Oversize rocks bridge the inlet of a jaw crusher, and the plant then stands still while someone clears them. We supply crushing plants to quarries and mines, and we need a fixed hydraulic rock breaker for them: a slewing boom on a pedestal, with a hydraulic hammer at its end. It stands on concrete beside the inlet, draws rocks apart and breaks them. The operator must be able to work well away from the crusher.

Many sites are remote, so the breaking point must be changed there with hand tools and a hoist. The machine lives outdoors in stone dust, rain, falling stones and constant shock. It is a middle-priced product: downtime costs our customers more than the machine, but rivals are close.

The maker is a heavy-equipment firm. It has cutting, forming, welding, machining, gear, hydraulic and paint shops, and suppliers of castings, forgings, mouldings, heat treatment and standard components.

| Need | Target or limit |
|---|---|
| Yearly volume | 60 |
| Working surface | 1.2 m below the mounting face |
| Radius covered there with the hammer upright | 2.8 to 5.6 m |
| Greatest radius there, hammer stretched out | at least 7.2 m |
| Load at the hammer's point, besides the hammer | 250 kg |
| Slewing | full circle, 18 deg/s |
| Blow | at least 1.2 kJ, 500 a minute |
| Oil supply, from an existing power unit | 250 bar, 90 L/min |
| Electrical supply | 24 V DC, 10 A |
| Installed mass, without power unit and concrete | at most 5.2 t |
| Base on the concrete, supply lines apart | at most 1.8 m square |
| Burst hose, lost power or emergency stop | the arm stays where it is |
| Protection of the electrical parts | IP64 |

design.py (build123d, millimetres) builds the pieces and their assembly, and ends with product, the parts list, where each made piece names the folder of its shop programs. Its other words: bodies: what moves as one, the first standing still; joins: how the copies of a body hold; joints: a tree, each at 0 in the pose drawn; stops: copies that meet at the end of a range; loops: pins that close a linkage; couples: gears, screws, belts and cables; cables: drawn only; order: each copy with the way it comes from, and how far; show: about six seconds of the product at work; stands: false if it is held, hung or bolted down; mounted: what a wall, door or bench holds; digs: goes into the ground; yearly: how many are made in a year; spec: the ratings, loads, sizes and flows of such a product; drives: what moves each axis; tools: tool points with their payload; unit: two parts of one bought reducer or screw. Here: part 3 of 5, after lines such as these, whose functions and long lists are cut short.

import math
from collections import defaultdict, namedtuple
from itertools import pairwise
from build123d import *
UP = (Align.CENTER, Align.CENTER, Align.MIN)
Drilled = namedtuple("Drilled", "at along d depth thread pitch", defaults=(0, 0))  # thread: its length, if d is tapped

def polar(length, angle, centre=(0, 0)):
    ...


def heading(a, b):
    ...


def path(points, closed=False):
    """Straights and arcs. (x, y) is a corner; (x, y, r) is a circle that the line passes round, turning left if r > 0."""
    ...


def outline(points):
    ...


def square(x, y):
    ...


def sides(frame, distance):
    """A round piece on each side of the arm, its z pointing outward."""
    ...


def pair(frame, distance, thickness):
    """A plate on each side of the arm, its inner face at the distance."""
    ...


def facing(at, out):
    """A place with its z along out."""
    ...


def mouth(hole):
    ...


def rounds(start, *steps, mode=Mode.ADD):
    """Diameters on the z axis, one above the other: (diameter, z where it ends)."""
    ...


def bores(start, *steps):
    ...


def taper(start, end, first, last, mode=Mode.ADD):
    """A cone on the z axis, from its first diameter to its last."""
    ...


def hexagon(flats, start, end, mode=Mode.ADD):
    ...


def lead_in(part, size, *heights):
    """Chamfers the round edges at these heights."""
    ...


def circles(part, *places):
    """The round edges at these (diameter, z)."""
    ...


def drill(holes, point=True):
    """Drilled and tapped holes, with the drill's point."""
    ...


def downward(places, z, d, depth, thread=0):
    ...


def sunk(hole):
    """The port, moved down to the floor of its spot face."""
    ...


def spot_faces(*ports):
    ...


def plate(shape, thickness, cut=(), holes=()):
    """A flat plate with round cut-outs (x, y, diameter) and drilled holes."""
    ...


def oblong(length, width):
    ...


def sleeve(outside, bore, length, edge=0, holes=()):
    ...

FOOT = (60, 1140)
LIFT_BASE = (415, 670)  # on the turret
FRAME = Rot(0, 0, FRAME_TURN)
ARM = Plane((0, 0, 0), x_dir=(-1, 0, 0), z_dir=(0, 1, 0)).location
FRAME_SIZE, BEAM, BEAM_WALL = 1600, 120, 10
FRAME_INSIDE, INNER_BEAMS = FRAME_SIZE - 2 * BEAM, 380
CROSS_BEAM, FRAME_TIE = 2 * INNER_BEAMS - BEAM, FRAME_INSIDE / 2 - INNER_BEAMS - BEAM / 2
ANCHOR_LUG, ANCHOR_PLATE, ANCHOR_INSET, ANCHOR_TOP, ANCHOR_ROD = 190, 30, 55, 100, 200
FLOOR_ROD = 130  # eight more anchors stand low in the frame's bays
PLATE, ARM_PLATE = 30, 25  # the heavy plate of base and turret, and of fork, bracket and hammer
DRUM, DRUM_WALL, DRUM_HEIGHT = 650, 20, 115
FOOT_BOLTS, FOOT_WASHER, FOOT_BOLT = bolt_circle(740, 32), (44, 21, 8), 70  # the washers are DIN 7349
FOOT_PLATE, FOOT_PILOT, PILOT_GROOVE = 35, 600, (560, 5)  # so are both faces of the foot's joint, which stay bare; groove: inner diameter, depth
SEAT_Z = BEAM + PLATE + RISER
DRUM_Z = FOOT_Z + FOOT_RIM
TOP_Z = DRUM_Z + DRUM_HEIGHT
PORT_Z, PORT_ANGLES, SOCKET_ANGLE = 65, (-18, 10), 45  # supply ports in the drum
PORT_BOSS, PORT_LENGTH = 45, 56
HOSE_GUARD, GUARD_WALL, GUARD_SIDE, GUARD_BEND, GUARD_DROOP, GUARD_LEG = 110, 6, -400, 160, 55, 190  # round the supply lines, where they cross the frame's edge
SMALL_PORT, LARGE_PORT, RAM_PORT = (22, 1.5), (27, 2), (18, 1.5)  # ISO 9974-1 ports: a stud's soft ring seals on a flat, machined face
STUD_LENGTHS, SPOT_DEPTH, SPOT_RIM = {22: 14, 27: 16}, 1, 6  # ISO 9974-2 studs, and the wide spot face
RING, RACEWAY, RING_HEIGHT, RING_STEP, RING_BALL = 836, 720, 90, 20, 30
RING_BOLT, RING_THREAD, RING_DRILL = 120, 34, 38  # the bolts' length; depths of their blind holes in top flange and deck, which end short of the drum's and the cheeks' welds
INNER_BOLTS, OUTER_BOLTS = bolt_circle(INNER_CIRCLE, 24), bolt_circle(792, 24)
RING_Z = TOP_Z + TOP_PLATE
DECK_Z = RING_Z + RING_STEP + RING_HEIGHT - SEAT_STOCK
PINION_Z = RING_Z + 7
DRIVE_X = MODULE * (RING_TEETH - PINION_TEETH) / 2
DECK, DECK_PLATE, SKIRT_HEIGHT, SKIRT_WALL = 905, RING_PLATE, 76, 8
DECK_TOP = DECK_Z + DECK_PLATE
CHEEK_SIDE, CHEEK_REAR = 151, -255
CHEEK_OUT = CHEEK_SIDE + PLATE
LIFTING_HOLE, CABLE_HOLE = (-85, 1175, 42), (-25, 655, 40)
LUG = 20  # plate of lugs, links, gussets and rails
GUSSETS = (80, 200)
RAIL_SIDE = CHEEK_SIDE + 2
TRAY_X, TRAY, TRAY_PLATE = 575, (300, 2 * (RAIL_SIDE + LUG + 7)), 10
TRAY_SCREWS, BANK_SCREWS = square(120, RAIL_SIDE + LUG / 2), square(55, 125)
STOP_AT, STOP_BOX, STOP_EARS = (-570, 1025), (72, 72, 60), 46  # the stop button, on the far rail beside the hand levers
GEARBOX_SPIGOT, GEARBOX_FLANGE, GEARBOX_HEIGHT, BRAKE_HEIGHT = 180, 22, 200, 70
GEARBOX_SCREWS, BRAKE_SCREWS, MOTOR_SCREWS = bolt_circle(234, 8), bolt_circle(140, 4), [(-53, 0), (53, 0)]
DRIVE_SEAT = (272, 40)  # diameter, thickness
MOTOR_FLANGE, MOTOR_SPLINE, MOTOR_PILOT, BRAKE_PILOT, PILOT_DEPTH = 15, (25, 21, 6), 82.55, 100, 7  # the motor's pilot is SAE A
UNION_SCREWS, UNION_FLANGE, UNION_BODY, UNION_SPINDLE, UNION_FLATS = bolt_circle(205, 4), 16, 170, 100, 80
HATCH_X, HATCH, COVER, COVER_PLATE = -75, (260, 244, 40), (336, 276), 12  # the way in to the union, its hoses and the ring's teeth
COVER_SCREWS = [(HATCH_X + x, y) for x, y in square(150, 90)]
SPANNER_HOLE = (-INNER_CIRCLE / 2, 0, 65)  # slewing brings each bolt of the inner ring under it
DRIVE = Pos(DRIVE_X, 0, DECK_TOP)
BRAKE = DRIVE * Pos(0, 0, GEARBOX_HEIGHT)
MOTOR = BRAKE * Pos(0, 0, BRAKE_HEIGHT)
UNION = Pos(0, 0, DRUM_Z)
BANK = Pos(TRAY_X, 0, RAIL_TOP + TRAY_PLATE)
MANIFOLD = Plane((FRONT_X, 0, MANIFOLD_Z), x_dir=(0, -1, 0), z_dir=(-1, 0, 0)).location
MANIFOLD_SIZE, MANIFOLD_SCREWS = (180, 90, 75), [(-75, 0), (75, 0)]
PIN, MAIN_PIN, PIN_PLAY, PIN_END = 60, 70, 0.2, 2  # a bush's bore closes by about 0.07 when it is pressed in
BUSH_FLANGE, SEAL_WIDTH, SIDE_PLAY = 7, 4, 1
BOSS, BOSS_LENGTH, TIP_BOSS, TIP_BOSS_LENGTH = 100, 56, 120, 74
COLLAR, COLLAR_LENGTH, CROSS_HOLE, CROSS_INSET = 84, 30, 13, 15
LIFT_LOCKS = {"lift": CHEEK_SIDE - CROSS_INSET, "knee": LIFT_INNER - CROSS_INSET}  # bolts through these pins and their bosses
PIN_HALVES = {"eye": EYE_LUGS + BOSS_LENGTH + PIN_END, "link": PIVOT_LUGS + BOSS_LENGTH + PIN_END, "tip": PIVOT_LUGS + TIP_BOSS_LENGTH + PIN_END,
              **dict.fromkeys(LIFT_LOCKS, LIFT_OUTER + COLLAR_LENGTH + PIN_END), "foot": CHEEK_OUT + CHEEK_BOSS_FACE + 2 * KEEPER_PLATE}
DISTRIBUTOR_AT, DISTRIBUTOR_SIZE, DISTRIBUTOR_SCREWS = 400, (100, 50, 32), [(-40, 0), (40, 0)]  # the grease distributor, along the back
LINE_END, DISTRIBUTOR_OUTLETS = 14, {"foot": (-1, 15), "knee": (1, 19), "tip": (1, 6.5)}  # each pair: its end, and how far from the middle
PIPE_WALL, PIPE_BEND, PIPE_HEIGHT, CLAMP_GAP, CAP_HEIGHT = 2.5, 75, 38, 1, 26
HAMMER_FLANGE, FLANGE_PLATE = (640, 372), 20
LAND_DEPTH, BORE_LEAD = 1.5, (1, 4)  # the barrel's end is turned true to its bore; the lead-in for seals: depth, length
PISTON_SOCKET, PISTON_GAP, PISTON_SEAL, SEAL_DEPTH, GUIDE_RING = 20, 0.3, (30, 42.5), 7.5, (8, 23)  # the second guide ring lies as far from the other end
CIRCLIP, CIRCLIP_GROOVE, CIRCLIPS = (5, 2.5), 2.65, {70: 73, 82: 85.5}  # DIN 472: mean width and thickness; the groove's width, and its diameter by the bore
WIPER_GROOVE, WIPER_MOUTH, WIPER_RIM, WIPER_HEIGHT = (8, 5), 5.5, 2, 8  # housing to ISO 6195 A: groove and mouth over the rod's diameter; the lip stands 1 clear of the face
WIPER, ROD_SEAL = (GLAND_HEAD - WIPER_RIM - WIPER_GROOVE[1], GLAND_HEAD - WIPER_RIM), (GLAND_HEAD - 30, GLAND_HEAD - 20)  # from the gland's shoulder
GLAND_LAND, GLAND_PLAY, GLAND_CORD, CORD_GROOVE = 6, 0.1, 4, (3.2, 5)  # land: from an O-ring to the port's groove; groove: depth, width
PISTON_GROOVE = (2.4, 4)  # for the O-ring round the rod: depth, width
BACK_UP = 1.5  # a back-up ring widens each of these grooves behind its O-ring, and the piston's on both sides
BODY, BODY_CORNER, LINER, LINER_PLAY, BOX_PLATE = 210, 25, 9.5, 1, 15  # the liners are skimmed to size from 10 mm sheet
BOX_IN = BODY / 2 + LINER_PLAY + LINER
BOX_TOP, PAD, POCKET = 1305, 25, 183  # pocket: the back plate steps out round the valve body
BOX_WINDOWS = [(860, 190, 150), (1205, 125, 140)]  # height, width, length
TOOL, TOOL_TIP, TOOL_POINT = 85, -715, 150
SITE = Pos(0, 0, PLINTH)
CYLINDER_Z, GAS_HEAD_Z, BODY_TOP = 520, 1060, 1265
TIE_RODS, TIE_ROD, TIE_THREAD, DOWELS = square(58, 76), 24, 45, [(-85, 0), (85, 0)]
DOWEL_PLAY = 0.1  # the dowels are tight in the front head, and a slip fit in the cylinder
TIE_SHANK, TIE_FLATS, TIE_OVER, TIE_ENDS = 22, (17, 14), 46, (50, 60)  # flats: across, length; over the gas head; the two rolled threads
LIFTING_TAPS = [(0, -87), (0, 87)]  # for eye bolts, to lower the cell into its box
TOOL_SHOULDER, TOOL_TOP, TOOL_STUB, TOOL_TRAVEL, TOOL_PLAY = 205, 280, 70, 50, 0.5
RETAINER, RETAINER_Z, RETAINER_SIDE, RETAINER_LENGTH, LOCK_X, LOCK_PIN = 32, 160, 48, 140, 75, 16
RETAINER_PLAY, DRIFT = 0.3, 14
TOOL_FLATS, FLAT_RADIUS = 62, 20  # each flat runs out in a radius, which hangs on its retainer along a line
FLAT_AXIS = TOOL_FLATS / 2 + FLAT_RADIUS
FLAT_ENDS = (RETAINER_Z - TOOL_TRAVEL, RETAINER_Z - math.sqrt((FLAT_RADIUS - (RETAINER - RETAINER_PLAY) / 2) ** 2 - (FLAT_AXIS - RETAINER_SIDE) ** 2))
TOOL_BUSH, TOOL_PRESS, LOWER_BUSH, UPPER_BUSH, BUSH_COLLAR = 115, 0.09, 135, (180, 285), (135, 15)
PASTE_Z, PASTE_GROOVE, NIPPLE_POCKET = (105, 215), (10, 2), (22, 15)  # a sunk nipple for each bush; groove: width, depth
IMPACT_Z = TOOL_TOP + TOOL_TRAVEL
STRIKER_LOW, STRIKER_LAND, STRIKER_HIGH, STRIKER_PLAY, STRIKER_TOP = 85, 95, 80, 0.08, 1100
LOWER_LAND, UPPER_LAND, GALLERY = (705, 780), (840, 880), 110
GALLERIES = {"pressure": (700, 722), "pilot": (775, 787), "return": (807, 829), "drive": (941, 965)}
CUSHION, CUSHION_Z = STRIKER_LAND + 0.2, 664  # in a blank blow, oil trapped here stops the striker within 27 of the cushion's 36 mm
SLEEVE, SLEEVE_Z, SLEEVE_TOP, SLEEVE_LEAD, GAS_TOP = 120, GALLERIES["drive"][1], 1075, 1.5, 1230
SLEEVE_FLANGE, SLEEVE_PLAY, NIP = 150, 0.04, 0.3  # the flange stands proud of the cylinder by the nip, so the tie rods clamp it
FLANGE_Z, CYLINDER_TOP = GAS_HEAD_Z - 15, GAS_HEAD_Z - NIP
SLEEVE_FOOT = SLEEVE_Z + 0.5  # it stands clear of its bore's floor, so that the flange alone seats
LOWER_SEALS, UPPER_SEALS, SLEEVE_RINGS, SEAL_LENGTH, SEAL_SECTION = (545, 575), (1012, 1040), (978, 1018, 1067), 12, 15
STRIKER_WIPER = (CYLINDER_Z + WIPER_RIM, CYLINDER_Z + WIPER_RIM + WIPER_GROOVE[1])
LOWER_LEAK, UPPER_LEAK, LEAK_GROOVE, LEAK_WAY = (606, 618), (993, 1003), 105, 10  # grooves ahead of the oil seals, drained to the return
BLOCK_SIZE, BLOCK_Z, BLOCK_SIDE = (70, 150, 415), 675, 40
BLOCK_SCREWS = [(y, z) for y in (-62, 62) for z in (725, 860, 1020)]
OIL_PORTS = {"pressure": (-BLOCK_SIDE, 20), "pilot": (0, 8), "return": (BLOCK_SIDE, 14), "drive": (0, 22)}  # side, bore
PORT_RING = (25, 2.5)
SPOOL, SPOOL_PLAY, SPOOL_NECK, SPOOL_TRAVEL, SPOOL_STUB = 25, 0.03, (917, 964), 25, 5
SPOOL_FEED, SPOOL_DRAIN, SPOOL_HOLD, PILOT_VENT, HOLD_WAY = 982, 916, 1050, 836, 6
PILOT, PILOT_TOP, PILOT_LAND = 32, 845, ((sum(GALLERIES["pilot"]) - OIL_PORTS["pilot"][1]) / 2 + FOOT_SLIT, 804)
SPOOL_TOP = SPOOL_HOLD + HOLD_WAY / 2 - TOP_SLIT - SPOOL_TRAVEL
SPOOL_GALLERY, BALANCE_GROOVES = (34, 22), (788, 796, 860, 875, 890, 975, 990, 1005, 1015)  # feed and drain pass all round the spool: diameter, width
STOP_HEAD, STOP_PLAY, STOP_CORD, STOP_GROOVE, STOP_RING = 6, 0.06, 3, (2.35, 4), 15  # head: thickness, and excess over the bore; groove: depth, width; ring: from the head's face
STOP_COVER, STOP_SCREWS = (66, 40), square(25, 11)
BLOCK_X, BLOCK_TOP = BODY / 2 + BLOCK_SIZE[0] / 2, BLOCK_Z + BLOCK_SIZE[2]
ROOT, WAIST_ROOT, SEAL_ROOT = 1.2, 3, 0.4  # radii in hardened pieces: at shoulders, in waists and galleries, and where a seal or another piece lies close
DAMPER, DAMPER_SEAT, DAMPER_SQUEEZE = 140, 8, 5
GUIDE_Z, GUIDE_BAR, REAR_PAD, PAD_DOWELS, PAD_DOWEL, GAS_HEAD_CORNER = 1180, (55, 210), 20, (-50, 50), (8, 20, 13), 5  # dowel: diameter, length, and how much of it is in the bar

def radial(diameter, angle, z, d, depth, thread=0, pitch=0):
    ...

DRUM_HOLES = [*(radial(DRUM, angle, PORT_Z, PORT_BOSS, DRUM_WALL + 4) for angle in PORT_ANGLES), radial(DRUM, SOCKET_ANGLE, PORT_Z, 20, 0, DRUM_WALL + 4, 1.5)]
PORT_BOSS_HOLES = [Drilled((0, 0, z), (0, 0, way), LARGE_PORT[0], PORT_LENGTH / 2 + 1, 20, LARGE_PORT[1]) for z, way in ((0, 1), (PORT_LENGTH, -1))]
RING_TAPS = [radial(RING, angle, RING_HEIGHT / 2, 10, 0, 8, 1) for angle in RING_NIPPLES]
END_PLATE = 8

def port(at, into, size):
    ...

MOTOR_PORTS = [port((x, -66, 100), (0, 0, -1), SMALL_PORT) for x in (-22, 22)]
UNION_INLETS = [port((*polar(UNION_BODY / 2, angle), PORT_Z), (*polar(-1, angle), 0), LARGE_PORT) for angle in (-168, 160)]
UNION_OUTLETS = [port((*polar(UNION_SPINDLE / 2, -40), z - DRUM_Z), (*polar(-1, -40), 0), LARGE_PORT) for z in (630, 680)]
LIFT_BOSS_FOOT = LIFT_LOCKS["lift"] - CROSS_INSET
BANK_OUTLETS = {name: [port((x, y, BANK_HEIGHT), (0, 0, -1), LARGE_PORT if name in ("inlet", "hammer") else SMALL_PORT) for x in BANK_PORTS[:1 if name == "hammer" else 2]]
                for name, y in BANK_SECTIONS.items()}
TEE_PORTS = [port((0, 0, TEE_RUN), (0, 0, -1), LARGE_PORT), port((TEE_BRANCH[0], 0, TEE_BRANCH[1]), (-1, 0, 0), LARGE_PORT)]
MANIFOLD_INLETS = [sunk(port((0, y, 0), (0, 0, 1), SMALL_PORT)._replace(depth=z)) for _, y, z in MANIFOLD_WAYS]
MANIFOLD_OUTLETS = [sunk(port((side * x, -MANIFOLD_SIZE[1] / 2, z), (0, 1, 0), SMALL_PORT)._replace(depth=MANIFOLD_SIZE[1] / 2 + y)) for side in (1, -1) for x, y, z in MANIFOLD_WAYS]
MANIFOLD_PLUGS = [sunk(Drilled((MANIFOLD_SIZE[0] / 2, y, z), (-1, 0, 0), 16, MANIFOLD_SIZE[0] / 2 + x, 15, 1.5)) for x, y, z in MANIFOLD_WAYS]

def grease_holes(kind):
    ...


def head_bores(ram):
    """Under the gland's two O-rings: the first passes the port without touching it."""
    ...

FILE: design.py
def make_bottom_pad():
    return plate(oblong(*[2 * (BOX_IN - LINER)] * 2), PAD, [(0, 0, TOOL + 15)])


def make_top_damper():
    """Drawn free: the bracket squeezes it."""
    return sleeve(DAMPER - 0.5, 40, BOX_TOP + FLANGE_PLATE - BODY_TOP + DAMPER_SEAT + DAMPER_SQUEEZE, 3)


# ---------------------------------------------------------------- percussion mechanism
def hammer_block(start, end, radius=BODY_CORNER):
    with BuildSketch(Plane.XY.offset(start), mode=Mode.PRIVATE) as sketch:
        RectangleRounded(BODY, BODY, radius)
    extrude(sketch.sketch, end - start)


def dowel_holes(z, way, play=0):
    return [Drilled((x, y, z), (0, 0, way), 16 + play, 24) for x, y in DOWELS]


def tie_holes(start, end):
    """Drilled from both ends."""
    return [Drilled((x, y, z), (0, 0, way), TIE_ROD + 1, (end - start) / 2 + 2) for x, y in TIE_RODS for z, way in ((start, 1), (end, -1))]


RETAINER_END = LOCK_X - LOCK_PIN / 2 - RETAINER_LENGTH
RETAINER_HOLES = [Drilled((BODY / 2, side * RETAINER_SIDE, RETAINER_Z), (-1, 0, 0), RETAINER, BODY / 2 - RETAINER_END - 0.9) for side in (-1, 1)]
LOCK_HOLE = Drilled((LOCK_X, -BODY / 2, RETAINER_Z), (0, 1, 0), LOCK_PIN, BODY + 2)
TIE_TAPS = downward(TIE_RODS, CYLINDER_Z, TIE_ROD, 0, TIE_THREAD + 5)
BREATHER = radial(math.sqrt(2) * (BODY - 2 * BODY_CORNER) + 2 * BODY_CORNER, 45, IMPACT_Z + 70, 16, 95, 17, 1.5)  # filtered air enters under the striker, and leaves down the tool
DRIFT_HOLES = [Drilled((-BODY / 2, side * RETAINER_SIDE, RETAINER_Z), (1, 0, 0), DRIFT, BODY / 2 + RETAINER_END + 2) for side in (-1, 1)]
NIPPLE_POCKETS = [Drilled((-BODY / 2, 0, z), (1, 0, 0), *NIPPLE_POCKET) for z in PASTE_Z]
PASTE_WAYS = [Drilled((NIPPLE_POCKET[1] - BODY / 2, 0, z), (1, 0, 0), 10, (BODY - TOOL_BUSH) / 2 - NIPPLE_POCKET[1] + 2, 9, 1) for z in PASTE_Z]


def make_front_head():
    with BuildPart() as part:
        hammer_block(0, CYLINDER_Z)
        bores(0, (BUSH_COLLAR[0] + 1, BUSH_COLLAR[1]), (TOOL_BUSH, UPPER_BUSH[1]), (STRIKER_LOW + 8, CYLINDER_Z))
        chamfer(circles(part, (TOOL_BUSH, BUSH_COLLAR[1])), 2)
        drill([*RETAINER_HOLES, LOCK_HOLE, BREATHER, *TIE_TAPS, *dowel_holes(CYLINDER_Z, -1)])
        drill(NIPPLE_POCKETS, point=False)
        drill(DRIFT_HOLES + PASTE_WAYS)
    return part.part


def oil_port(name):
    """Where a gallery opens into the valve body: (side, height), and the bore."""
    return (OIL_PORTS[name][0], sum(GALLERIES[name]) / 2), OIL_PORTS[name][1]


CYLINDER_PORTS = [Drilled((BODY / 2, *at), (-1, 0, 0), d, BODY / 2 - (25 if at[0] else 45)) for at, d in map(oil_port, OIL_PORTS)]
CYLINDER_TAPS = [Drilled((BODY / 2, y, z), (-1, 0, 0), 12, 0, 22) for y, z in BLOCK_SCREWS]
LEAK_MOUTHS = [(BLOCK_SIDE, sum(span) / 2) for span in (GALLERIES["pressure"], UPPER_LEAK)]


def leak_ways():
    """From the valve body's face: one slants down to the lower groove, one runs straight in to the sleeve's."""
    start = Vector(BODY / 2, *LEAK_MOUTHS[0])
    slant = Vector(*polar(LEAK_GROOVE / 2 - 3, heading((0, 0), (BODY / 2, BLOCK_SIDE))), sum(LOWER_LEAK) / 2) - start
    down = slant.normalized()
    return [Drilled(tuple(start - down * LEAK_WAY), tuple(down), LEAK_WAY, slant.length + LEAK_WAY), Drilled((BODY / 2, *LEAK_MOUTHS[1]), (-1, 0, 0), LEAK_WAY, BODY / 2 - BLOCK_SIDE + 2)]


def make_hammer_cylinder():
    housing = zip((STRIKER_LOW + WIPER_MOUTH, STRIKER_LOW + WIPER_GROOVE[0]), STRIKER_WIPER)
    grooves = [*((z, z + SEAL_LENGTH, STRIKER_LOW + SEAL_SECTION) for z in LOWER_SEALS), (*LOWER_LEAK, LEAK_GROOVE)]
    seals = [step for start, end, size in grooves for step in ((STRIKER_LOW, start), (size, end))]
    galleries = [step for start, end in list(GALLERIES.values())[1:] for step in ((STRIKER_LAND, start), (GALLERY, end))]
    with BuildPart() as part:
        hammer_block(CYLINDER_Z, CYLINDER_TOP)
        bores(CYLINDER_Z, *housing, *seals, (STRIKER_LOW, CUSHION_Z), (CUSHION, GALLERIES["pressure"][0]), (GALLERY, GALLERIES["pressure"][1]), *galleries, (SLEEVE, FLANGE_Z), (SLEEVE_FLANGE + 1, CYLINDER_TOP))
        chamfer(circles(part, (SLEEVE, FLANGE_Z), (STRIKER_LOW, CUSHION_Z)), SLEEVE_LEAD)
        # No inner corner stays sharp, or it may crack in the quench
        close = [*((STRIKER_LOW + SEAL_SECTION, z + rise) for z in LOWER_SEALS for rise in (0, SEAL_LENGTH)), *((STRIKER_LOW + WIPER_GROOVE[0], z) for z in STRIKER_WIPER)]
        fillet(circles(part, *close, (CUSHION, CUSHION_Z), (SLEEVE_FLANGE + 1, FLANGE_Z)), SEAL_ROOT)
        fillet(circles(part, *((LEAK_GROOVE, z) for z in LOWER_LEAK), (SLEEVE, SLEEVE_Z)), ROOT)
        fillet(circles(part, *((GALLERY, z) for span in GALLERIES.values() for z in span if z < SLEEVE_Z)), WAIST_ROOT)
        drill([*tie_holes(CYLINDER_Z, CYLINDER_TOP), *dowel_holes(CYLINDER_Z, 1, DOWEL_PLAY), *CYLINDER_PORTS, *CYLINDER_TAPS, *leak_ways()])
    return part.part


GAS_PORT = Drilled((BODY / 2, 25, BOX_WINDOWS[1][0]), (-1, 0, 0), 16, 68, 15, 1.5)
GAS_HEAD_HOLES = [*tie_holes(GAS_HEAD_Z, BODY_TOP), GAS_PORT, *downward(LIFTING_TAPS, BODY_TOP, 16, 0, 30)]


def make_gas_head():
    """Its square corners bear on the rear pads."""
    with BuildPart() as part:
        hammer_block(GAS_HEAD_Z, BODY_TOP, GAS_HEAD_CORNER)
        bores(GAS_HEAD_Z, (SLEEVE, SLEEVE_TOP), (GALLERY, GAS_TOP))
        chamfer(circles(part, (SLEEVE, GAS_HEAD_Z)), SLEEVE_LEAD)
        bores(BODY_TOP - DAMPER_SEAT, (DAMPER, BODY_TOP))
        drill(GAS_HEAD_HOLES)
    return part.part


def wall_holes(outside, bore, z):
    """Two holes join an outer groove to an inner one."""
    return [radial(outside, angle, z, 6, (outside - bore) / 2 + 1) for angle in (0, 180)]


SLEEVE_HOLES = wall_holes(SLEEVE, STRIKER_HIGH + 8, sum(UPPER_LEAK) / 2)


def make_seal_sleeve():
    """It guides the piston's upper end, parts oil from gas, and centres the gas head, which clamps its flange."""
    size, bore, top = SLEEVE - SLEEVE_PLAY, STRIKER_HIGH, SLEEVE_TOP - 1
    outer = sorted([*((z - 2.5, z + 2.5, SLEEVE - 6.3) for z in SLEEVE_RINGS), (*UPPER_LEAK, SLEEVE - 8), (FLANGE_Z, GAS_HEAD_Z, SLEEVE_FLANGE)])
    inner = [(*UPPER_LEAK, bore + 8), *((z, z + SEAL_LENGTH, bore + SEAL_SECTION) for z in UPPER_SEALS)]
    with BuildPart() as part:
        rounds(SLEEVE_FOOT, *(step for start, end, d in outer for step in ((size, start), (d, end))), (size, top))
        bores(SLEEVE_FOOT, *(step for start, end, d in inner for step in ((bore, start), (d, end))), (bore, top))
        lead_in(part, 1, SLEEVE_FOOT, top)
        fillet(circles(part, (size, FLANGE_Z), (size, GAS_HEAD_Z)), ROOT)
        drill(SLEEVE_HOLES)
    return part.part


def make_striker():
    """The hammer's piston. Its waist joins the pilot gallery to the return at impact."""
    low, land, high = (size - STRIKER_PLAY for size in (STRIKER_LOW, STRIKER_LAND, STRIKER_HIGH))
    with BuildPart() as part:
        rounds(IMPACT_Z, (low, LOWER_LAND[0]), (land, LOWER_LAND[1]), (STRIKER_LOW, UPPER_LAND[0]), (land, UPPER_LAND[1]), (high, STRIKER_TOP))
        lead_in(part, 3, IMPACT_Z, STRIKER_TOP)
        fillet(circles(part, (low, LOWER_LAND[0]), (high, UPPER_LAND[1])), ROOT)
        chamfer(circles(part, (land, LOWER_LAND[0])), SEAL_ROOT)  # clears the radius at the cushion's floor
        fillet(circles(part, (STRIKER_LOW, LOWER_LAND[1]), (STRIKER_LOW, UPPER_LAND[0])), WAIST_ROOT)
    return part.part


def make_tool():
    size = TOOL - TOOL_PLAY
    with BuildPart() as part:
        with Locations((0, 0, TOOL_TIP)):
            Cone(8, size / 2, TOOL_POINT, align=UP)
        rounds(TOOL_TIP + TOOL_POINT, (size, TOOL_SHOULDER), (TOOL_STUB, TOOL_TOP))
        lead_in(part, 3, TOOL_TOP)
        chamfer(circles(part, (size, TOOL_SHOULDER)), 1.5)
        fillet(circles(part, (TOOL_STUB, TOOL_SHOULDER)), ROOT)
        with BuildSketch(Plane.YZ):
            with Locations(*((side * FLAT_AXIS, sum(FLAT_ENDS) / 2) for side in (-1, 1))):
                SlotCenterToCenter(FLAT_ENDS[1] - FLAT_ENDS[0], 2 * FLAT_RADIUS, rotation=90)
        extrude(amount=TOOL, both=True, mode=Mode.SUBTRACT)
    return part.part


def paste_holes(z):
    return wall_holes(TOOL_BUSH, TOOL + 2 * PASTE_GROOVE[1], z)


def paste_grooves(z):
    """A groove outside a tool bush takes paste from the nipple, however the bush is turned, to one inside."""
    width, depth = PASTE_GROOVE
    with BuildSketch(Plane.XZ, mode=Mode.PRIVATE) as section:
        with Locations((TOOL / 2, z), (TOOL_BUSH / 2, z)):
            Rectangle(2 * depth, width)
    revolve((Plane.XZ * section.sketch_local).faces(), Axis.Z, mode=Mode.SUBTRACT)
    drill(paste_holes(z))


def make_lower_tool_bush():
    with BuildPart() as part:
        rounds(0, BUSH_COLLAR, (TOOL_BUSH + TOOL_PRESS, LOWER_BUSH))
        Hole(TOOL / 2)
        lead_in(part, 2, 0, LOWER_BUSH)
        fillet(circles(part, (TOOL_BUSH + TOOL_PRESS, BUSH_COLLAR[1])), ROOT)
        paste_grooves(PASTE_Z[0])
    return part.part


def make_upper_tool_bush():
    """Its inner shoulder takes the thrust when the tool is pressed on the rock."""
    with BuildPart() as part:
        rounds(UPPER_BUSH[0], (TOOL_BUSH + TOOL_PRESS, UPPER_BUSH[1]))
        bores(UPPER_BUSH[0], (TOOL, TOOL_SHOULDER + TOOL_TRAVEL), (TOOL_STUB + 2, UPPER_BUSH[1]))
        lead_in(part, 2, *UPPER_BUSH)
        fillet(circles(part, (TOOL, TOOL_SHOULDER + TOOL_TRAVEL)), ROOT)
        paste_grooves(PASTE_Z[1])
    return part.part


def make_retainer():
    with BuildPart() as part:
        rounds(0, (RETAINER - RETAINER_PLAY, RETAINER_LENGTH))
        lead_in(part, 2, 0, RETAINER_LENGTH)
    return part.part


TIE_LENGTH = BODY_TOP + TIE_OVER - CYLINDER_Z + TIE_THREAD


def make_tie_rod():
    """Its threads are rolled up from the slim shank, with no groove; two flats above the nut drive and hold it."""
    with BuildPart() as part:
        rounds(0, (TIE_ROD, TIE_ENDS[0]), (TIE_SHANK, TIE_LENGTH - TIE_ENDS[1]), (TIE_ROD, TIE_LENGTH))
        with Locations(*((0, side * (TIE_FLATS[0] + TIE_ROD) / 2, TIE_LENGTH - TIE_FLATS[1]) for side in (-1, 1))):
            Box(TIE_ROD, TIE_ROD, TIE_FLATS[1], align=UP, mode=Mode.SUBTRACT)
    return part.part


BLOCK_BACK = BODY / 2 + BLOCK_SIZE[0]
SPOOL_BORE = Drilled((BLOCK_X, 0, PILOT_TOP), (0, 0, 1), SPOOL, BLOCK_TOP - PILOT_TOP + 2)
PILOT_BORE = Drilled((BLOCK_X, 0, BLOCK_Z), (0, 0, 1), PILOT, PILOT_TOP - BLOCK_Z)
SPOOL_BORES = {"lower": (PILOT, facing(PILOT_BORE.at, (0, 0, -1))), "upper": (SPOOL, Pos(BLOCK_X, 0, BLOCK_TOP))}  # the size and the mouth of each
STOP_TAPS = [Drilled((BLOCK_X + x, y, z), (0, 0, way), 8, 0, 18) for z, way in ((BLOCK_Z, 1), (BLOCK_TOP, -1)) for x, y in STOP_SCREWS]
ACCUMULATOR_PORT = port((BLOCK_X, -BLOCK_SIDE, BLOCK_TOP), (0, 0, -1), LARGE_PORT)
PRESSURE_WAY = Drilled(ACCUMULATOR_PORT.at, ACCUMULATOR_PORT.along, SMALL_PORT[0] - SMALL_PORT[1], 215)

LONG_PLUGS = [Drilled((BLOCK_X, side * BLOCK_SIDE, z), (0, 0, way), SMALL_PORT[0], depth, 15, SMALL_PORT[1]) for side, z, way, depth in ((-1, BLOCK_Z, 1, 205), (1, BLOCK_Z, 1, 190), (1, BLOCK_TOP, -1, 232))]
FEED_PLUG, *CROSS_PLUGS = (sunk(Drilled((BLOCK_X, side * BLOCK_SIZE[1] / 2, z), (0, -side, 0), size, BLOCK_SIZE[1] / 2 - short, 15, 1.5))
                           for side, z, size, short in ((-1, SPOOL_FEED, SMALL_PORT[0], 6), (-1, SPOOL_HOLD, 16, BLOCK_SIDE), (1, SPOOL_DRAIN, 16, 6), (1, PILOT_VENT, 16, 6)))
HOLD_DRILLING = Drilled(CROSS_PLUGS[0].at, CROSS_PLUGS[0].along, HOLD_WAY, BLOCK_SIZE[1] / 2 - 6)
HAMMER_PORTS = [sunk(port((BLOCK_BACK, side * BLOCK_SIDE, BOX_WINDOWS[0][0] + 25), (-1, 0, 0), LARGE_PORT)._replace(depth=28)) for side in (-1, 1)]
BLOCK_PORTS = [Drilled((BODY / 2, *at), (1, 0, 0), d, BLOCK_SIZE[0] / 2 - 3) for at, d in (*map(oil_port, OIL_PORTS), *((at, LEAK_WAY) for at in LEAK_MOUTHS))]
BLOCK_BOLT_HOLES = [Drilled((BLOCK_BACK, y, z), (-1, 0, 0), 13.5, BLOCK_SIZE[0] + 2) for y, z in BLOCK_SCREWS]
RING_SEATS = [Drilled(hole.at, hole.along, PORT_RING[0] + 2 * PORT_RING[1], 0.8 * PORT_RING[1]) for hole in BLOCK_PORTS]
HEAD_SEATS = [Drilled(hole.at, hole.along, 20, 13) for hole in BLOCK_BOLT_HOLES]


def make_valve_body():
    """A pressure and a return drilling flank the spool. Supply pressure on its top holds it down; pilot pressure under its wider foot lifts it."""
    with BuildPart() as part:
        with Locations((BLOCK_X, 0, BLOCK_Z)):
            Box(*BLOCK_SIZE, align=UP)
        for hole in (SPOOL_BORE, PILOT_BORE, PRESSURE_WAY, ACCUMULATOR_PORT, *LONG_PLUGS):
            drill([hole], point=hole is not PILOT_BORE)
        for size, end in SPOOL_BORES.values():
            with Locations(end):
                bores(-STOP_HEAD, (size + STOP_HEAD + 1, 0))
                taper(-STOP_HEAD - BORE_LEAD[1], -STOP_HEAD, size, size + 2 * BORE_LEAD[0], Mode.SUBTRACT)
        with Locations((BLOCK_X, 0, SPOOL_FEED), (BLOCK_X, 0, SPOOL_DRAIN)):
            Cylinder(SPOOL_GALLERY[0] / 2, SPOOL_GALLERY[1], mode=Mode.SUBTRACT)
        spot_faces(FEED_PLUG, *CROSS_PLUGS, *HAMMER_PORTS)
        drill([FEED_PLUG, *CROSS_PLUGS, *HAMMER_PORTS])
        drill([HOLD_DRILLING, *BLOCK_PORTS, *BLOCK_BOLT_HOLES, *STOP_TAPS])
        drill(RING_SEATS + HEAD_SEATS, point=False)
    return part.part


SPOOL_STEM, SPOOL_WAIST = 18, 13
SPOOL_ENDS = (PILOT_LAND[0] - SPOOL_STUB, SPOOL_TOP + SPOOL_STUB)


def make_spool():
    """Down, its neck joins the drive gallery to the return; up, to the supply. Grooves even out the pressure round its lands."""
    size, foot = SPOOL - SPOOL_PLAY, PILOT - 2 * SPOOL_PLAY
    with BuildPart() as part:
        rounds(SPOOL_ENDS[0], (SPOOL_STEM, PILOT_LAND[0]), (foot, PILOT_LAND[1]), (size, SPOOL_NECK[0]), (SPOOL_WAIST, SPOOL_NECK[1]), (size, SPOOL_TOP), (SPOOL_STEM, SPOOL_ENDS[1]))
        lead_in(part, 1, *SPOOL_ENDS)
        fillet(circles(part, (SPOOL_STEM, PILOT_LAND[0]), (size, PILOT_LAND[1]), (SPOOL_STEM, SPOOL_TOP)), ROOT)
        fillet(circles(part, *((SPOOL_WAIST, z) for z in SPOOL_NECK)), WAIST_ROOT)
        with BuildSketch(Plane.XZ):
            with Locations(*(((PILOT if z < PILOT_LAND[1] else SPOOL) / 2, z) for z in BALANCE_GROOVES)):
                Rectangle(1, 1)
        revolve(axis=Axis.Z, mode=Mode.SUBTRACT)
    return part.part


def spool_stop(bore, length):
    """A hardened plug, from its head's face at z = 0 down the spool's bore."""
    (depth, width), size = STOP_GROOVE, bore - STOP_PLAY
    with BuildPart() as part:
        rounds(-length, (size, -STOP_RING - width / 2), (bore - 2 * depth, width / 2 - STOP_RING), (size, -STOP_HEAD), (bore + STOP_HEAD, 0))
        lead_in(part, 1, -length, 0)
        fillet(circles(part, (size, -STOP_HEAD)), ROOT)
    return part.part


def make_lower_spool_stop():
    return spool_stop(PILOT, SPOOL_ENDS[0] - BLOCK_Z)


def make_upper_spool_stop():
    return spool_stop(SPOOL, BLOCK_TOP - SPOOL_ENDS[1] - SPOOL_TRAVEL)


def stop_cord(bore):
    return bore + 1 - 2 * STOP_CORD, STOP_CORD


STOP_COVER_HOLES = downward(STOP_SCREWS, LUG, 9, LUG + 2)


def make_stop_cover():
    with BuildSketch() as shape:
        RectangleRounded(*STOP_COVER, 5)
    return plate(shape.sketch, LUG, holes=STOP_COVER_HOLES)


def make_accumulator():
    with BuildPart() as part:
        rounds(30, (68, 215))
        fillet(part.edges().filter_by(GeomType.CIRCLE), 22)
        rounds(-STUD_LENGTHS[LARGE_PORT[0]], (LARGE_PORT[0], 0), (30, 34))
        hexagon(32, 0, 20)
        bores(-STUD_LENGTHS[LARGE_PORT[0]], (17, 30))
    return part.part


def make_gas_valve():
    with BuildPart() as part:
        rounds(-12, (GAS_PORT.d, 0), (14, 28))
        hexagon(22, 0, 10)
    return part.part


# ---------------------------------------------------------------- standard parts
HEX_HEADS = {8: (13, 5.3), 10: (16, 6.4), 12: (18, 7.5), 16: (24, 10), 20: (30, 12.5)}  # ISO 4017
NUTS, LOCK_NUTS = {20: (30, 18), 24: (36, 21.5)}, {12: (18, 10.8, 14.4)}  # ISO 4032, ISO 7040
WASHERS = {20: (37, 21, 3), 24: (44, 25, 4)}  # ISO 7089
SOCKET_HEADS = {6: (10, 5), 8: (13, 6), 10: (16, 8), 12: (18, 10), 24: (36, 19), 30: (45, 22)}  # ISO 4762
UNION_NUTS = {20: (36, 24), 25: (46, 27)}  # ISO 8434-1, heavy series: across flats, length
SOCKET_FACE, COUPLING, PLUG_LENGTH = 24, 10, 80  # from the drum's face
NIPPLE_TOP = 13
HOSE_END = 70  # from a fitting's seat to its hose
SWIVEL, ELBOW_BEND = 31, 30  # to the top of a hose end's nut, and the radius of an elbow's tube
ELBOW_END = facing((HOSE_END, 0, SWIVEL + ELBOW_BEND), (1, 0, 0))


def hex_bolt(size, length):
    with BuildPart() as part:
        hexagon(HEX_HEADS[size][0], 0, HEX_HEADS[size][1])
        rounds(-length, (size, 0))
    return part.part


def hex_nut(size):
    with BuildPart() as part:
        hexagon(NUTS[size][0], 0, NUTS[size][1])
        Hole(size / 2)
    return part.part


def lock_nut(size):
    flats, steel, height = LOCK_NUTS[size]
    with BuildPart() as part:
        hexagon(flats, 0, steel)
        rounds(steel, (0.85 * flats, height))
        Hole(size / 2)
    return part.part


def cap_screw(size, length):
    with BuildPart() as part:
        rounds(-length, (size, 0), (SOCKET_HEADS[size][0], size))
        hexagon(SOCKET_HEADS[size][1], 0.45 * size, size, Mode.SUBTRACT)
    return part.part


def stud(size, start, end):
    with BuildPart() as part:
        rounds(start, (size, end))
    return part.part


def o_ring(bore, cord):
    with BuildPart() as part:
        Torus((bore + cord) / 2, cord / 2)
    return part.part


def lip_seal(bore, outside, length):
    """A U-section seal from z = 0; its lip stands a little into the shaft."""
    middle, lip = (bore + outside) / 4, (outside - bore) / 12
    back = [(outside / 2 - SEAL_ROOT, 0), (outside / 2, SEAL_ROOT), (outside / 2, length - SEAL_ROOT), (outside / 2 - SEAL_ROOT, length)]  # bevelled, to clear its groove's radii
    section = [(bore / 2 + 0.1, 0), *back, (middle + lip, length), (middle, length / 2), (middle - lip, length), (bore / 2 - 0.85 * lip, length)]
    with BuildPart() as part:
        revolve(Plane.XZ * outline(section), Axis.Z)
    return part.part


def rod_seal(ram):
    return lip_seal(ram.rod, ram.rod + 10, ROD_SEAL[1] - ROD_SEAL[0])


def wiper(size):
    """Its body lies in the groove from z = 0; its lip rises through the mouth, and stands a little into the rod."""
    rod, (over, body) = size / 2, WIPER_GROOVE
    back = [(rod + over / 2 - SEAL_ROOT, 0), (rod + over / 2, SEAL_ROOT), (rod + over / 2, body - SEAL_ROOT), (rod + over / 2 - SEAL_ROOT, body)]
    section = [(rod + 0.5, 0), *back, (rod + 2.5, body), (rod + 0.4, WIPER_HEIGHT), (rod - 0.55, WIPER_HEIGHT), (rod + 0.5, body - 1)]
    with BuildPart() as part:
        revolve(Plane.XZ * outline(section), Axis.Z)
    return part.part


def gland_cord(bore):
    """The O-ring for a groove of the gland: its own bore, and its cord."""
    return bore + 1 - 2 * GLAND_CORD, GLAND_CORD


def back_up_sizes(ram):
    """Outside and bore of each back-up ring: it fills its groove's depth, and shuts the gap behind the O-ring."""
    nose, land = ((bore, bore - 2 * CORD_GROOVE[0]) for bore in head_bores(ram))
    return {"nose": nose, "gland": land, "piston": (ram.rod + 2 * PISTON_GROOVE[0], ram.rod)}


def back_up(ram, place):
    """Drawn without its scarf cut."""
    return sleeve(*back_up_sizes(ram)[place], BACK_UP)


def circlip(bore):
    """Drawn at its mean width and without its ears."""
    width, thickness = CIRCLIP
    with BuildPart() as part:
        add(sleeve(CIRCLIPS[bore], CIRCLIPS[bore] - 2 * width, thickness))
        Box(bore, 14, thickness, align=(Align.MIN, Align.CENTER, Align.MIN), mode=Mode.SUBTRACT)
    return part.part


def piston_seal(ram):
    """Drawn free, and in one with its anti-extrusion rings: the barrel squeezes it."""
    return sleeve(ram.bore + 2, ram.bore - 2 * SEAL_DEPTH, PISTON_SEAL[1] - PISTON_SEAL[0], 1.5)


def guide_ring(ram):
    return sleeve(ram.bore - 0.1, ram.bore - 3.1, GUIDE_RING[1] - GUIDE_RING[0])


def plug(size, length):
    with BuildPart() as part:
        rounds(-length, (size, 0), (size + 5, 4))
        hexagon(size / 2, -4, 4, Mode.SUBTRACT)
    return part.part


def hose_end(flats):
    """A swivel nut and the crimped ferrule of a hose."""
    hexagon(flats, 13, SWIVEL)
    rounds(0, (flats - 5, 35), (flats + 2, HOSE_END))


def hose_stud(size):
    with BuildPart() as part:
        rounds(-STUD_LENGTHS[size], (size, 0))
        hexagon(size + 5, 0, 10)
        hose_end(size + 5)
        bores(-STUD_LENGTHS[size], (size - 9, HOSE_END))
    return part.part


def hose_elbow(size):
    """A swept hose end, whose hose leaves along +x."""
    with BuildPart() as part:
        rounds(-STUD_LENGTHS[size], (size, SWIVEL))
        hexagon(size + 5, 0, 10)
        hexagon(size + 5, 13, SWIVEL)
        bores(-STUD_LENGTHS[size], (size - 9, SWIVEL))
        with BuildSketch(Plane.XY.offset(SWIVEL)):
            Circle(size / 2 - 1)
            Circle((size - 9) / 2, mode=Mode.SUBTRACT)
        revolve(axis=Axis((ELBOW_BEND, 0, SWIVEL), (0, 1, 0)), revolution_arc=90)
        add(ELBOW_END * Pos(0, 0, ELBOW_BEND - HOSE_END) * sleeve(size + 7, size - 9, HOSE_END - ELBOW_BEND))
    return part.part


def pipe_union(size):
    """A cutting-ring union on a pipe's end, at z = 0, with its hose end."""
    flats, length = UNION_NUTS[size]
    with BuildPart() as part:
        hexagon(flats, -length, 0)
        hexagon(flats - 4, 3, 10)
        hose_end(size + 7)
        bores(-length, (size, 0), (size - 2 * PIPE_WALL, HOSE_END))
    return part.part


def make_breather():
    with BuildPart() as part:
        rounds(-12, (BREATHER.d, 0))
        hexagon(8, -5, 0, Mode.SUBTRACT)
    return part.part


def distributor_outlet(name, side):
    end, offset = DISTRIBUTOR_OUTLETS[name]
    return facing((end * DISTRIBUTOR_SIZE[0] / 2, -side * offset, DISTRIBUTOR_SIZE[2] / 2), (end, 0, 0))


def make_grease_distributor():
    """The outlets are at its ends, and the nipple that feeds it on top."""
    height = DISTRIBUTOR_SIZE[2]
    with BuildPart() as part:
        Box(*DISTRIBUTOR_SIZE, align=UP)
        with Locations(*(distributor_outlet(name, side) for name in DISTRIBUTOR_OUTLETS for side in (-1, 1))):
            Cylinder(5.5, LINE_END, align=UP)
        hexagon(12, height, height + 6)
        rounds(height + 6, (6.5, height + 16))
        drill(downward(DISTRIBUTOR_SCREWS, height, 9, height), point=False)
    return part.part


def make_grease_nipple():
    with BuildPart() as part:
        rounds(-6, (10, 0), (4.5, 9), (6.5, NIPPLE_TOP))
        hexagon(11, 0, 5)
    return part.part


def make_grommet():
    with BuildPart() as part:
        rounds(-3, (CABLE_HOLE[2] + 4, 0), (CABLE_HOLE[2], PLATE), (CABLE_HOLE[2] + 10, PLATE + 3))
        Hole(CABLE_HOLE[2] / 2 - 5)
    return part.part


def blanking_plug(hole):
    with BuildPart() as part:
        rounds(-BOX_PLATE, (hole + 1, 0), (hole + 10, 5))
        fillet(part.edges().sort_by(Axis.Z)[-1], 4)
        bores(-BOX_PLATE, (hole - 8, 0))
    return part.part


def make_supply_socket():
    with BuildPart() as part:
        rounds(-12, (20, 0), (22, SOCKET_FACE))
        hexagon(24, 0, 8)
    return part.part


GUARD_EDGE = FRAME_SIZE / 2 - BEAM_WALL
GUARD_CENTRE = (GUARD_EDGE, BEAM + HOSE_GUARD / 2 - GUARD_BEND)
GUARD_PATH = [(GUARD_EDGE - GUARD_LEG, BEAM + HOSE_GUARD / 2), (*GUARD_CENTRE, -GUARD_BEND), polar(20, -GUARD_DROOP, polar(GUARD_BEND, 90 - GUARD_DROOP, GUARD_CENTRE))]


def make_hose_guard():
    with BuildPart() as part:
        with BuildSketch(Plane(GUARD_PATH[0], z_dir=(1, 0, 0))):
            Circle(HOSE_GUARD / 2)
            Circle(HOSE_GUARD / 2 - GUARD_WALL, mode=Mode.SUBTRACT)
        sweep(path=path(GUARD_PATH))
    return part.part


def make_supply_plug():
    """Its coupling nut screws onto the socket; pins and key aren't drawn."""
    with BuildPart() as part:
        rounds(COUPLING, (29, 32), (25, PLUG_LENGTH - 15), (16, PLUG_LENGTH))
        bores(COUPLING, (22, SOCKET_FACE))
    return part.part


# ---------------------------------------------------------------- where each copy goes, and in what order
PLACES, AT, BODY_OF, JOINS = defaultdict(list), {}, {}, []
X, Y, Z = Vector(1, 0, 0), Vector(0, 1, 0), Vector(0, 0, 1)
OUT, IN = "out", "in"  # along each copy's own +z or -z
ASIDE = 150  # a bolt that has no room to come in line is brought in sideways
FLAT_ON = Rot(90, 0, 0)  # a plate's y up


def local(frame, *point):
    return [round(v, 4) for v in (frame * Pos(*point)).position]


def spot(frame, *point):
    return local(SITE * frame, *point)


def way(frame, direction):
    return [round(v, 7) + 0.0 for v in Vector(direction).transform(Matrix(frame.wrapped.Transformation()), is_direction=True)]


def aimed(hole, toward):
    """The place of an elbow in a port."""
    return Plane(hole.at, x_dir=toward, z_dir=-Vector(hole.along)).location


def each(*lists):
    """Partners in turn: the first of each list for the first copy, and so on."""
    return list(zip(*lists))


class Build:
    """A sub-assembly. Each step places copies, gives them to a body, and names what they are joined to."""

    def __init__(self, name, body, frame=Pos()):
        self.name, self.body, self.frame, self.steps = name, body, frame, []

    def put(self, piece, places=Pos(), side=None, travel=60, body=None, along_with=False, in_place=None, then=None, aside=ASIDE, **joins):
        names, last = [], None
        for k, place in enumerate(places if isinstance(places, list) else [places]):
            PLACES[piece].append(self.frame * place)
            name = f"{piece}-{len(PLACES[piece])}"
            AT[name], BODY_OF[name] = PLACES[piece][-1], body or self.body
            names.append(name)
            JOINS.extend([name, other, kind] for kind, others in joins.items() for other in (others[k] if isinstance(others[0], tuple) else others))
            own = side[k] if isinstance(side, list) else side
            move = {"in_place": in_place} if in_place else {} if own is None else {"from": way(AT[name], Z if own == OUT else -Z) if isinstance(own, str) else way(self.frame, own), "travel": travel}
            if then:
                move = {"path": [[travel * v for v in move["from"]], [aside * v for v in way(self.frame, then[k])]]}
            if along_with or move == last:
                self.steps[-1]["put"].append(name)
            else:
                self.steps.append({"put": [name], **move})
            last = move
        return names

    def fit(self, group, side=None, travel=200):
        self.steps += [{"group": group.name, "steps": group.steps}, {"put": ["@" + group.name], **({"from": way(self.frame, side), "travel": travel} if side else {})}]

    def bushes(self, piece, frame, half, bosses):
        """A bush pressed into each end of a boss, and a dust seal into each bush."""
        pressed = self.put(piece, sides(frame, half), OUT, 40 if piece == "Eye bush" else 90, press=bosses)
        self.put("Main dust seal" if piece == "Main bush" else "Dust seal", sides(frame, half - SEAL_WIDTH), OUT, 15, press=each(pressed))

    def lug_bosses(self, frame, inner, plates, piece="Lug boss"):
        return self.put(piece, sides(frame, inner), OUT, 70, weld=each(plates))

    def pin(self, kind, frame, body, side=-1):
        half = PIN_HALVES[kind]
        self.put(f"{kind.capitalize()} pin", frame, IN if side < 0 else OUT, 2 * half + 10, body)
        return self.put("Grease nipple", [frame * mouth(hole) for hole in grease_holes(kind)], OUT, 20, body)

    def cross_bolts(self, piece, frame, kind, boss, body, ends=(1,)):
        seats = [frame * Pos(0, 0, end * (PIN_HALVES[kind] - PIN_END - CROSS_INSET)) for end in ends]
        outward = [Y * end for end in ends]
        self.put(piece, [seat * facing((0, boss / 2, 0), Y) for seat in seats], OUT, boss + 25, body, then=outward)
        self.put("Cross nut", [seat * facing((0, -boss / 2, 0), -Y) for seat in seats], OUT, 25, body, then=outward)

    def lock_bolts(self, frame, kind, body):
        seats = [frame * Pos(0, 0, end * LIFT_LOCKS[kind]) for end in (-1, 1)]
        onward = [Vector(way(frame, X))] * len(seats)
        self.put("Cross bolt", [seat * facing((0, BOSS / 2, 0), Y) for seat in seats], OUT, BOSS + 25, body, then=onward)
        self.put("Cross nut", [seat * facing((0, -BOSS / 2, 0), -Y) for seat in seats], OUT, 25, body, then=onward)


ACROSS = [-Z, Z]
machine = Build("machine", "base")

# Base frame, welded on the plinth
ends = [FRAME * Pos(side * (FRAME_SIZE - BEAM) / 2, 0, BEAM / 2) * FLAT_ON for side in (-1, 1)]
end_beams = machine.put("End beam", ends)
long_beams = machine.put("Long beam", [FRAME * Pos(0, y, BEAM / 2) * Rot(0, 90, 0) for y in ((BEAM - FRAME_SIZE) / 2, -INNER_BEAMS, INNER_BEAMS, (FRAME_SIZE - BEAM) / 2)], Z, 150, weld=end_beams)
cross_beams = machine.put("Cross beam", [FRAME * Pos(side * INNER_BEAMS, 0, BEAM / 2) * FLAT_ON for side in (-1, 1)], Z, 150, weld=long_beams[1:3])
ties = machine.put("Frame tie", [FRAME * Pos(0, side * (FRAME_INSIDE - FRAME_TIE) / 2, BEAM / 2) * FLAT_ON for side in (-1, 1)], Z, 150, weld=each(long_beams[::2], long_beams[1::2]))
corners = [FRAME * Rot(0, 0, 90 * k) * Pos(-FRAME_INSIDE / 2, -FRAME_INSIDE / 2, ANCHOR_TOP - ANCHOR_PLATE) for k in range(4)]
machine.put("Anchor lug", corners, Z, weld=[(end_beams[a], long_beams[b]) for a, b in ((0, 0), (1, 0), (1, 3), (0, 3))])
bays = []
for sx, sy in square(1, 1):
    end_bay = FRAME * Pos(sx * FRAME_INSIDE / 2, sy * (INNER_BEAMS - BEAM / 2)) * Rot(0, 0, heading((sx, sy), (0, 0)) - 45)
    side_bay = FRAME * Pos(sx * BEAM / 2, sy * FRAME_INSIDE / 2) * Rot(0, 0, heading((0, sy), (sx, 0)) - 45)
    machine.put("Anchor lug", [end_bay, side_bay], Z, 150, weld=[(end_beams[sx > 0], long_beams[1:3][sy > 0]), (ties[sy > 0], long_beams[::3][sy > 0])])
    bays += [end_bay, side_bay]
seat = Build("seat", "base")
base_plate = seat.put("Base plate", FRAME * Pos(0, 0, BEAM), weld=long_beams[1:3] + cross_beams)
riser = seat.put("Riser", Pos(0, 0, BEAM + PLATE), Z, weld=base_plate)
seat.put("Seat ring", Pos(0, 0, SEAT_Z), Z, weld=riser)
machine.fit(seat, Z)
anchors = machine.put("Anchor rod", [place * Pos(ANCHOR_INSET, ANCHOR_INSET, ANCHOR_ROD - ANCHOR_TOP + ANCHOR_PLATE) for place in corners], Z, 220)  # resin anchors, drawn without their 400 mm in the plinth
anchors += machine.put("Floor anchor", [place * Pos(ANCHOR_INSET, ANCHOR_INSET, FLOOR_ROD) for place in bays], Z, 150)
machine.put("Anchor washer", [place * Pos(ANCHOR_INSET, ANCHOR_INSET, ANCHOR_PLATE) for place in corners + bays], Z, 110)
machine.put("Nut M24", [place * Pos(ANCHOR_INSET, ANCHOR_INSET, ANCHOR_PLATE + WASHERS[24][2]) for place in corners + bays], Z, 110)

# Pedestal, rotary union and slewing ring
pedestal = Build("pedestal", "base")
foot_flange = pedestal.put("Foot flange", Pos(0, 0, DRUM_Z - FOOT_PLATE))
drum = pedestal.put("Drum", UNION, Z, weld=foot_flange)
ports = [UNION * mouth(hole) * Pos(0, 0, -(PORT_LENGTH + DRUM_WALL) / 2) for hole in DRUM_HOLES[:2]]
pedestal.put("Port boss", ports, OUT, 70, weld=drum)
pedestal.put("Top flange", Pos(0, 0, TOP_Z), Z, weld=drum)
machine.fit(pedestal, Z)
machine.put("Foot washer", [Pos(x, y, DRUM_Z) for x, y in FOOT_BOLTS], Z, 20)
machine.put("Foot bolt", [Pos(x, y, DRUM_Z + FOOT_WASHER[2]) for x, y in FOOT_BOLTS], Z, 80)
machine.put("Union body", UNION, Z, 300)
machine.put("Union spindle", UNION, body="turret", along_with=True)
machine.put("Bolt M12x35", [UNION * Pos(x, y, UNION_FLANGE) for x, y in UNION_SCREWS], Z)
union_inlets = machine.put("Large hose elbow", [UNION * aimed(hole, Z.cross(Vector(hole.along)) * turn) for hole, turn in zip(UNION_INLETS, (-1, 1))], OUT, 25)
drum_inner = machine.put("Large hose elbow", [Plane((place * mouth(PORT_BOSS_HOLES[0])).position, x_dir=polar(1, angle + 90 * turn), z_dir=polar(-1, angle)).location
                                              for place, angle, turn in zip(ports, PORT_ANGLES, (-1, 1))], OUT, 25)
machine.put("Inner ring", Pos(0, 0, RING_Z), Z, 400)
machine.put("Outer ring", Pos(0, 0, RING_Z + RING_STEP), body="turret", along_with=True)
machine.put("Grease nipple", [Pos(0, 0, RING_Z + RING_STEP) * mouth(hole) for hole in RING_TAPS], OUT, 20, "turret")
machine.put("Inner ring bolt", [Pos(x, y, RING_Z + RING_HEIGHT) for x, y in INNER_BOLTS], Z, RING_BOLT + 10)

# Turret
turret = Build("turret", "turret")
deck = turret.put("Deck", Pos(0, 0, DECK_Z))
turret.put("Drive seat", DRIVE * Pos(0, 0, -DRIVE_SEAT[1]), Z, weld=deck)
turret.put("Skirt", Pos(0, 0, DECK_Z - SKIRT_HEIGHT), -Z, weld=deck)
cheeks = turret.put("Cheek", pair(ARM, CHEEK_SIDE, PLATE), Z, weld=deck)
turret.put("Front plate", MANIFOLD * Pos(0, 0, -LUG), -X, 300, weld=deck + cheeks)
for side, cheek in zip((-1, 1), cheeks):
    turret.put("Gusset", [Pos(x + LUG / 2, side * CHEEK_OUT, DECK_TOP) * Rot(0, 0, 90 * side) * FLAT_ON * Pos(0, 0, -LUG / 2) for x in GUSSETS], Y * side, weld=[cheek, *deck])
turret.put("Shelf rail", pair(ARM, RAIL_SIDE, LUG), X, weld=each(cheeks))
foot, lift_base = ARM * Pos(FOOT), ARM * Location(LIFT_BASE, 40)  # bolt holes lie across the load
cheek_bosses = [foot * Rot(0, 180, 0) * Pos(0, 0, CHEEK_SIDE), foot * Pos(0, 0, CHEEK_SIDE)]
turret.put("Cheek boss", cheek_bosses, OUT, weld=each(cheeks))
turret.put("Lift boss", sides(lift_base, LIFT_BOSS_FOOT), OUT, 90, weld=each(cheeks))
machine.fit(turret, Z, 400)
machine.body = "turret"
machine.put("Outer ring bolt", [Pos(x, y, RING_Z + RING_STEP) * Rot(180, 0, 0) for x, y in OUTER_BOLTS], -Z, 125, then=[Vector(place).normalized() for place in OUTER_BOLTS])
drum_outer = machine.put("Large hose stud", [place * mouth(PORT_BOSS_HOLES[1]) for place in ports], OUT, 25, "base")
SOCKET = UNION * mouth(DRUM_HOLES[2])
machine.put("Supply socket", SOCKET, OUT, 25, "base")
machine.put("Supply plug", SOCKET, OUT, 30, "base")
GUARD = FRAME * Pos(0, GUARD_SIDE) * ARM
machine.put("Hose guard", GUARD, Z, 150, "base", rests=end_beams[:1])
machine.put("Union fork", Pos(0, 0, DECK_TOP), X, 90, then=[Z])
machine.put("Deck cover", Pos(0, 0, DECK_TOP), Z, 220)
machine.put("Bolt M12x30", [Pos(x, y, DECK_TOP + COVER_PLATE) for x, y in COVER_SCREWS], Z)
machine.put("Deck plug", Pos(*SPANNER_HOLE[:2], DECK_TOP), Z, 30, press=deck)

# Slew drive
drive = Build("slew drive", "turret")
drive.put("Gearbox case", DRIVE)
drive.put("Gearbox output", DRIVE, body="pinion", along_with=True)
drive.put("Gearbox input", DRIVE, body="slew rotor", along_with=True)
drive.put("Pinion", Pos(DRIVE_X, 0, PINION_Z), -Z, 90, "pinion")
drive.put("Pinion plate", Pos(DRIVE_X, 0, PINION_Z - END_PLATE), -Z, 20, "pinion")
drive.put("Bolt M16x40", Pos(DRIVE_X, 0, PINION_Z - END_PLATE) * Rot(180, 0, 0), -Z, body="pinion")
drive.put("Brake case", BRAKE, Z)
drive.put("Brake discs", BRAKE, body="slew rotor", along_with=True)
drive.put("Brake screw", [MOTOR * Pos(x, y) for x, y in BRAKE_SCREWS], Z, 100)
drive.put("Motor case", MOTOR, Z, 120)
drive.put("Motor shaft", MOTOR, body="slew rotor", along_with=True)
drive.put("Motor screw", [MOTOR * Pos(x, y, MOTOR_FLANGE) for x, y in MOTOR_SCREWS], Z)
motor_studs = drive.put("Hose stud", [MOTOR * mouth(hole) for hole in MOTOR_PORTS], OUT, 25)
machine.fit(drive, Z, 900)
machine.put("Gearbox screw", [DRIVE * Pos(x, y, GEARBOX_FLANGE) for x, y in GEARBOX_SCREWS], Z)
union_outlets = machine.put("Large hose stud", [UNION * mouth(hole) for hole in UNION_OUTLETS], OUT, 20)

# Valves and receiver
tees = Build("manifold", "turret", MANIFOLD)
tees.put("Manifold")
tees.put("Plug M16", [mouth(hole) for hole in MANIFOLD_PLUGS], OUT, 20)
tee_inlets, tee_outlets = (tees.put("Hose stud", [mouth(hole) for hole in holes], OUT, 20) for holes in (MANIFOLD_INLETS, MANIFOLD_OUTLETS))
machine.fit(tees, -X, 300)
machine.put("Manifold screw", [MANIFOLD * Pos(x, y, MANIFOLD_SIZE[2]) for x, y in MANIFOLD_SCREWS], OUT, 100)
valves = Build("valves", "turret", BANK)
valves.put("Valve bank")
valves.put("Tray", Pos(0, 0, -TRAY_PLATE), -Z)
valves.put("Bolt M10x25", [Pos(x, y, -TRAY_PLATE) * Rot(180, 0, 0) for x, y in BANK_SCREWS], -Z)
bank_ends = {}
for name, holes in BANK_OUTLETS.items():
    if name == "inlet":
        tee = aimed(holes[1], -Y)
        valves.put("Return tee", tee, OUT, 20)
        hammer_return, to_tank = valves.put("Large hose stud", [tee * mouth(hole) for hole in TEE_PORTS], OUT, 20)
        bank_ends[name] = [*valves.put("Large hose elbow", aimed(holes[0], -Y), OUT, 20), to_tank]
    elif name in ("lift", "slew"):
        bank_ends[name] = valves.put("Hose elbow", aimed(holes[0], -X), OUT, 20) + valves.put("Hose stud", mouth(holes[1]), OUT, 20)
    else:
        bank_ends[name] = valves.put("Large hose stud" if name == "hammer" else "Hose stud", [mouth(hole) for hole in holes], OUT, 20)
bank_ends["hammer"].append(hammer_return)
machine.fit(valves, Z)
machine.put("Bolt M10x25", [BANK * Pos(x, y) for x, y in TRAY_SCREWS], Z)
STOP = ARM * Pos(*STOP_AT, RAIL_SIDE + LUG)
machine.put("Stop box", STOP, OUT)
machine.put("Stop button", STOP, along_with=True)
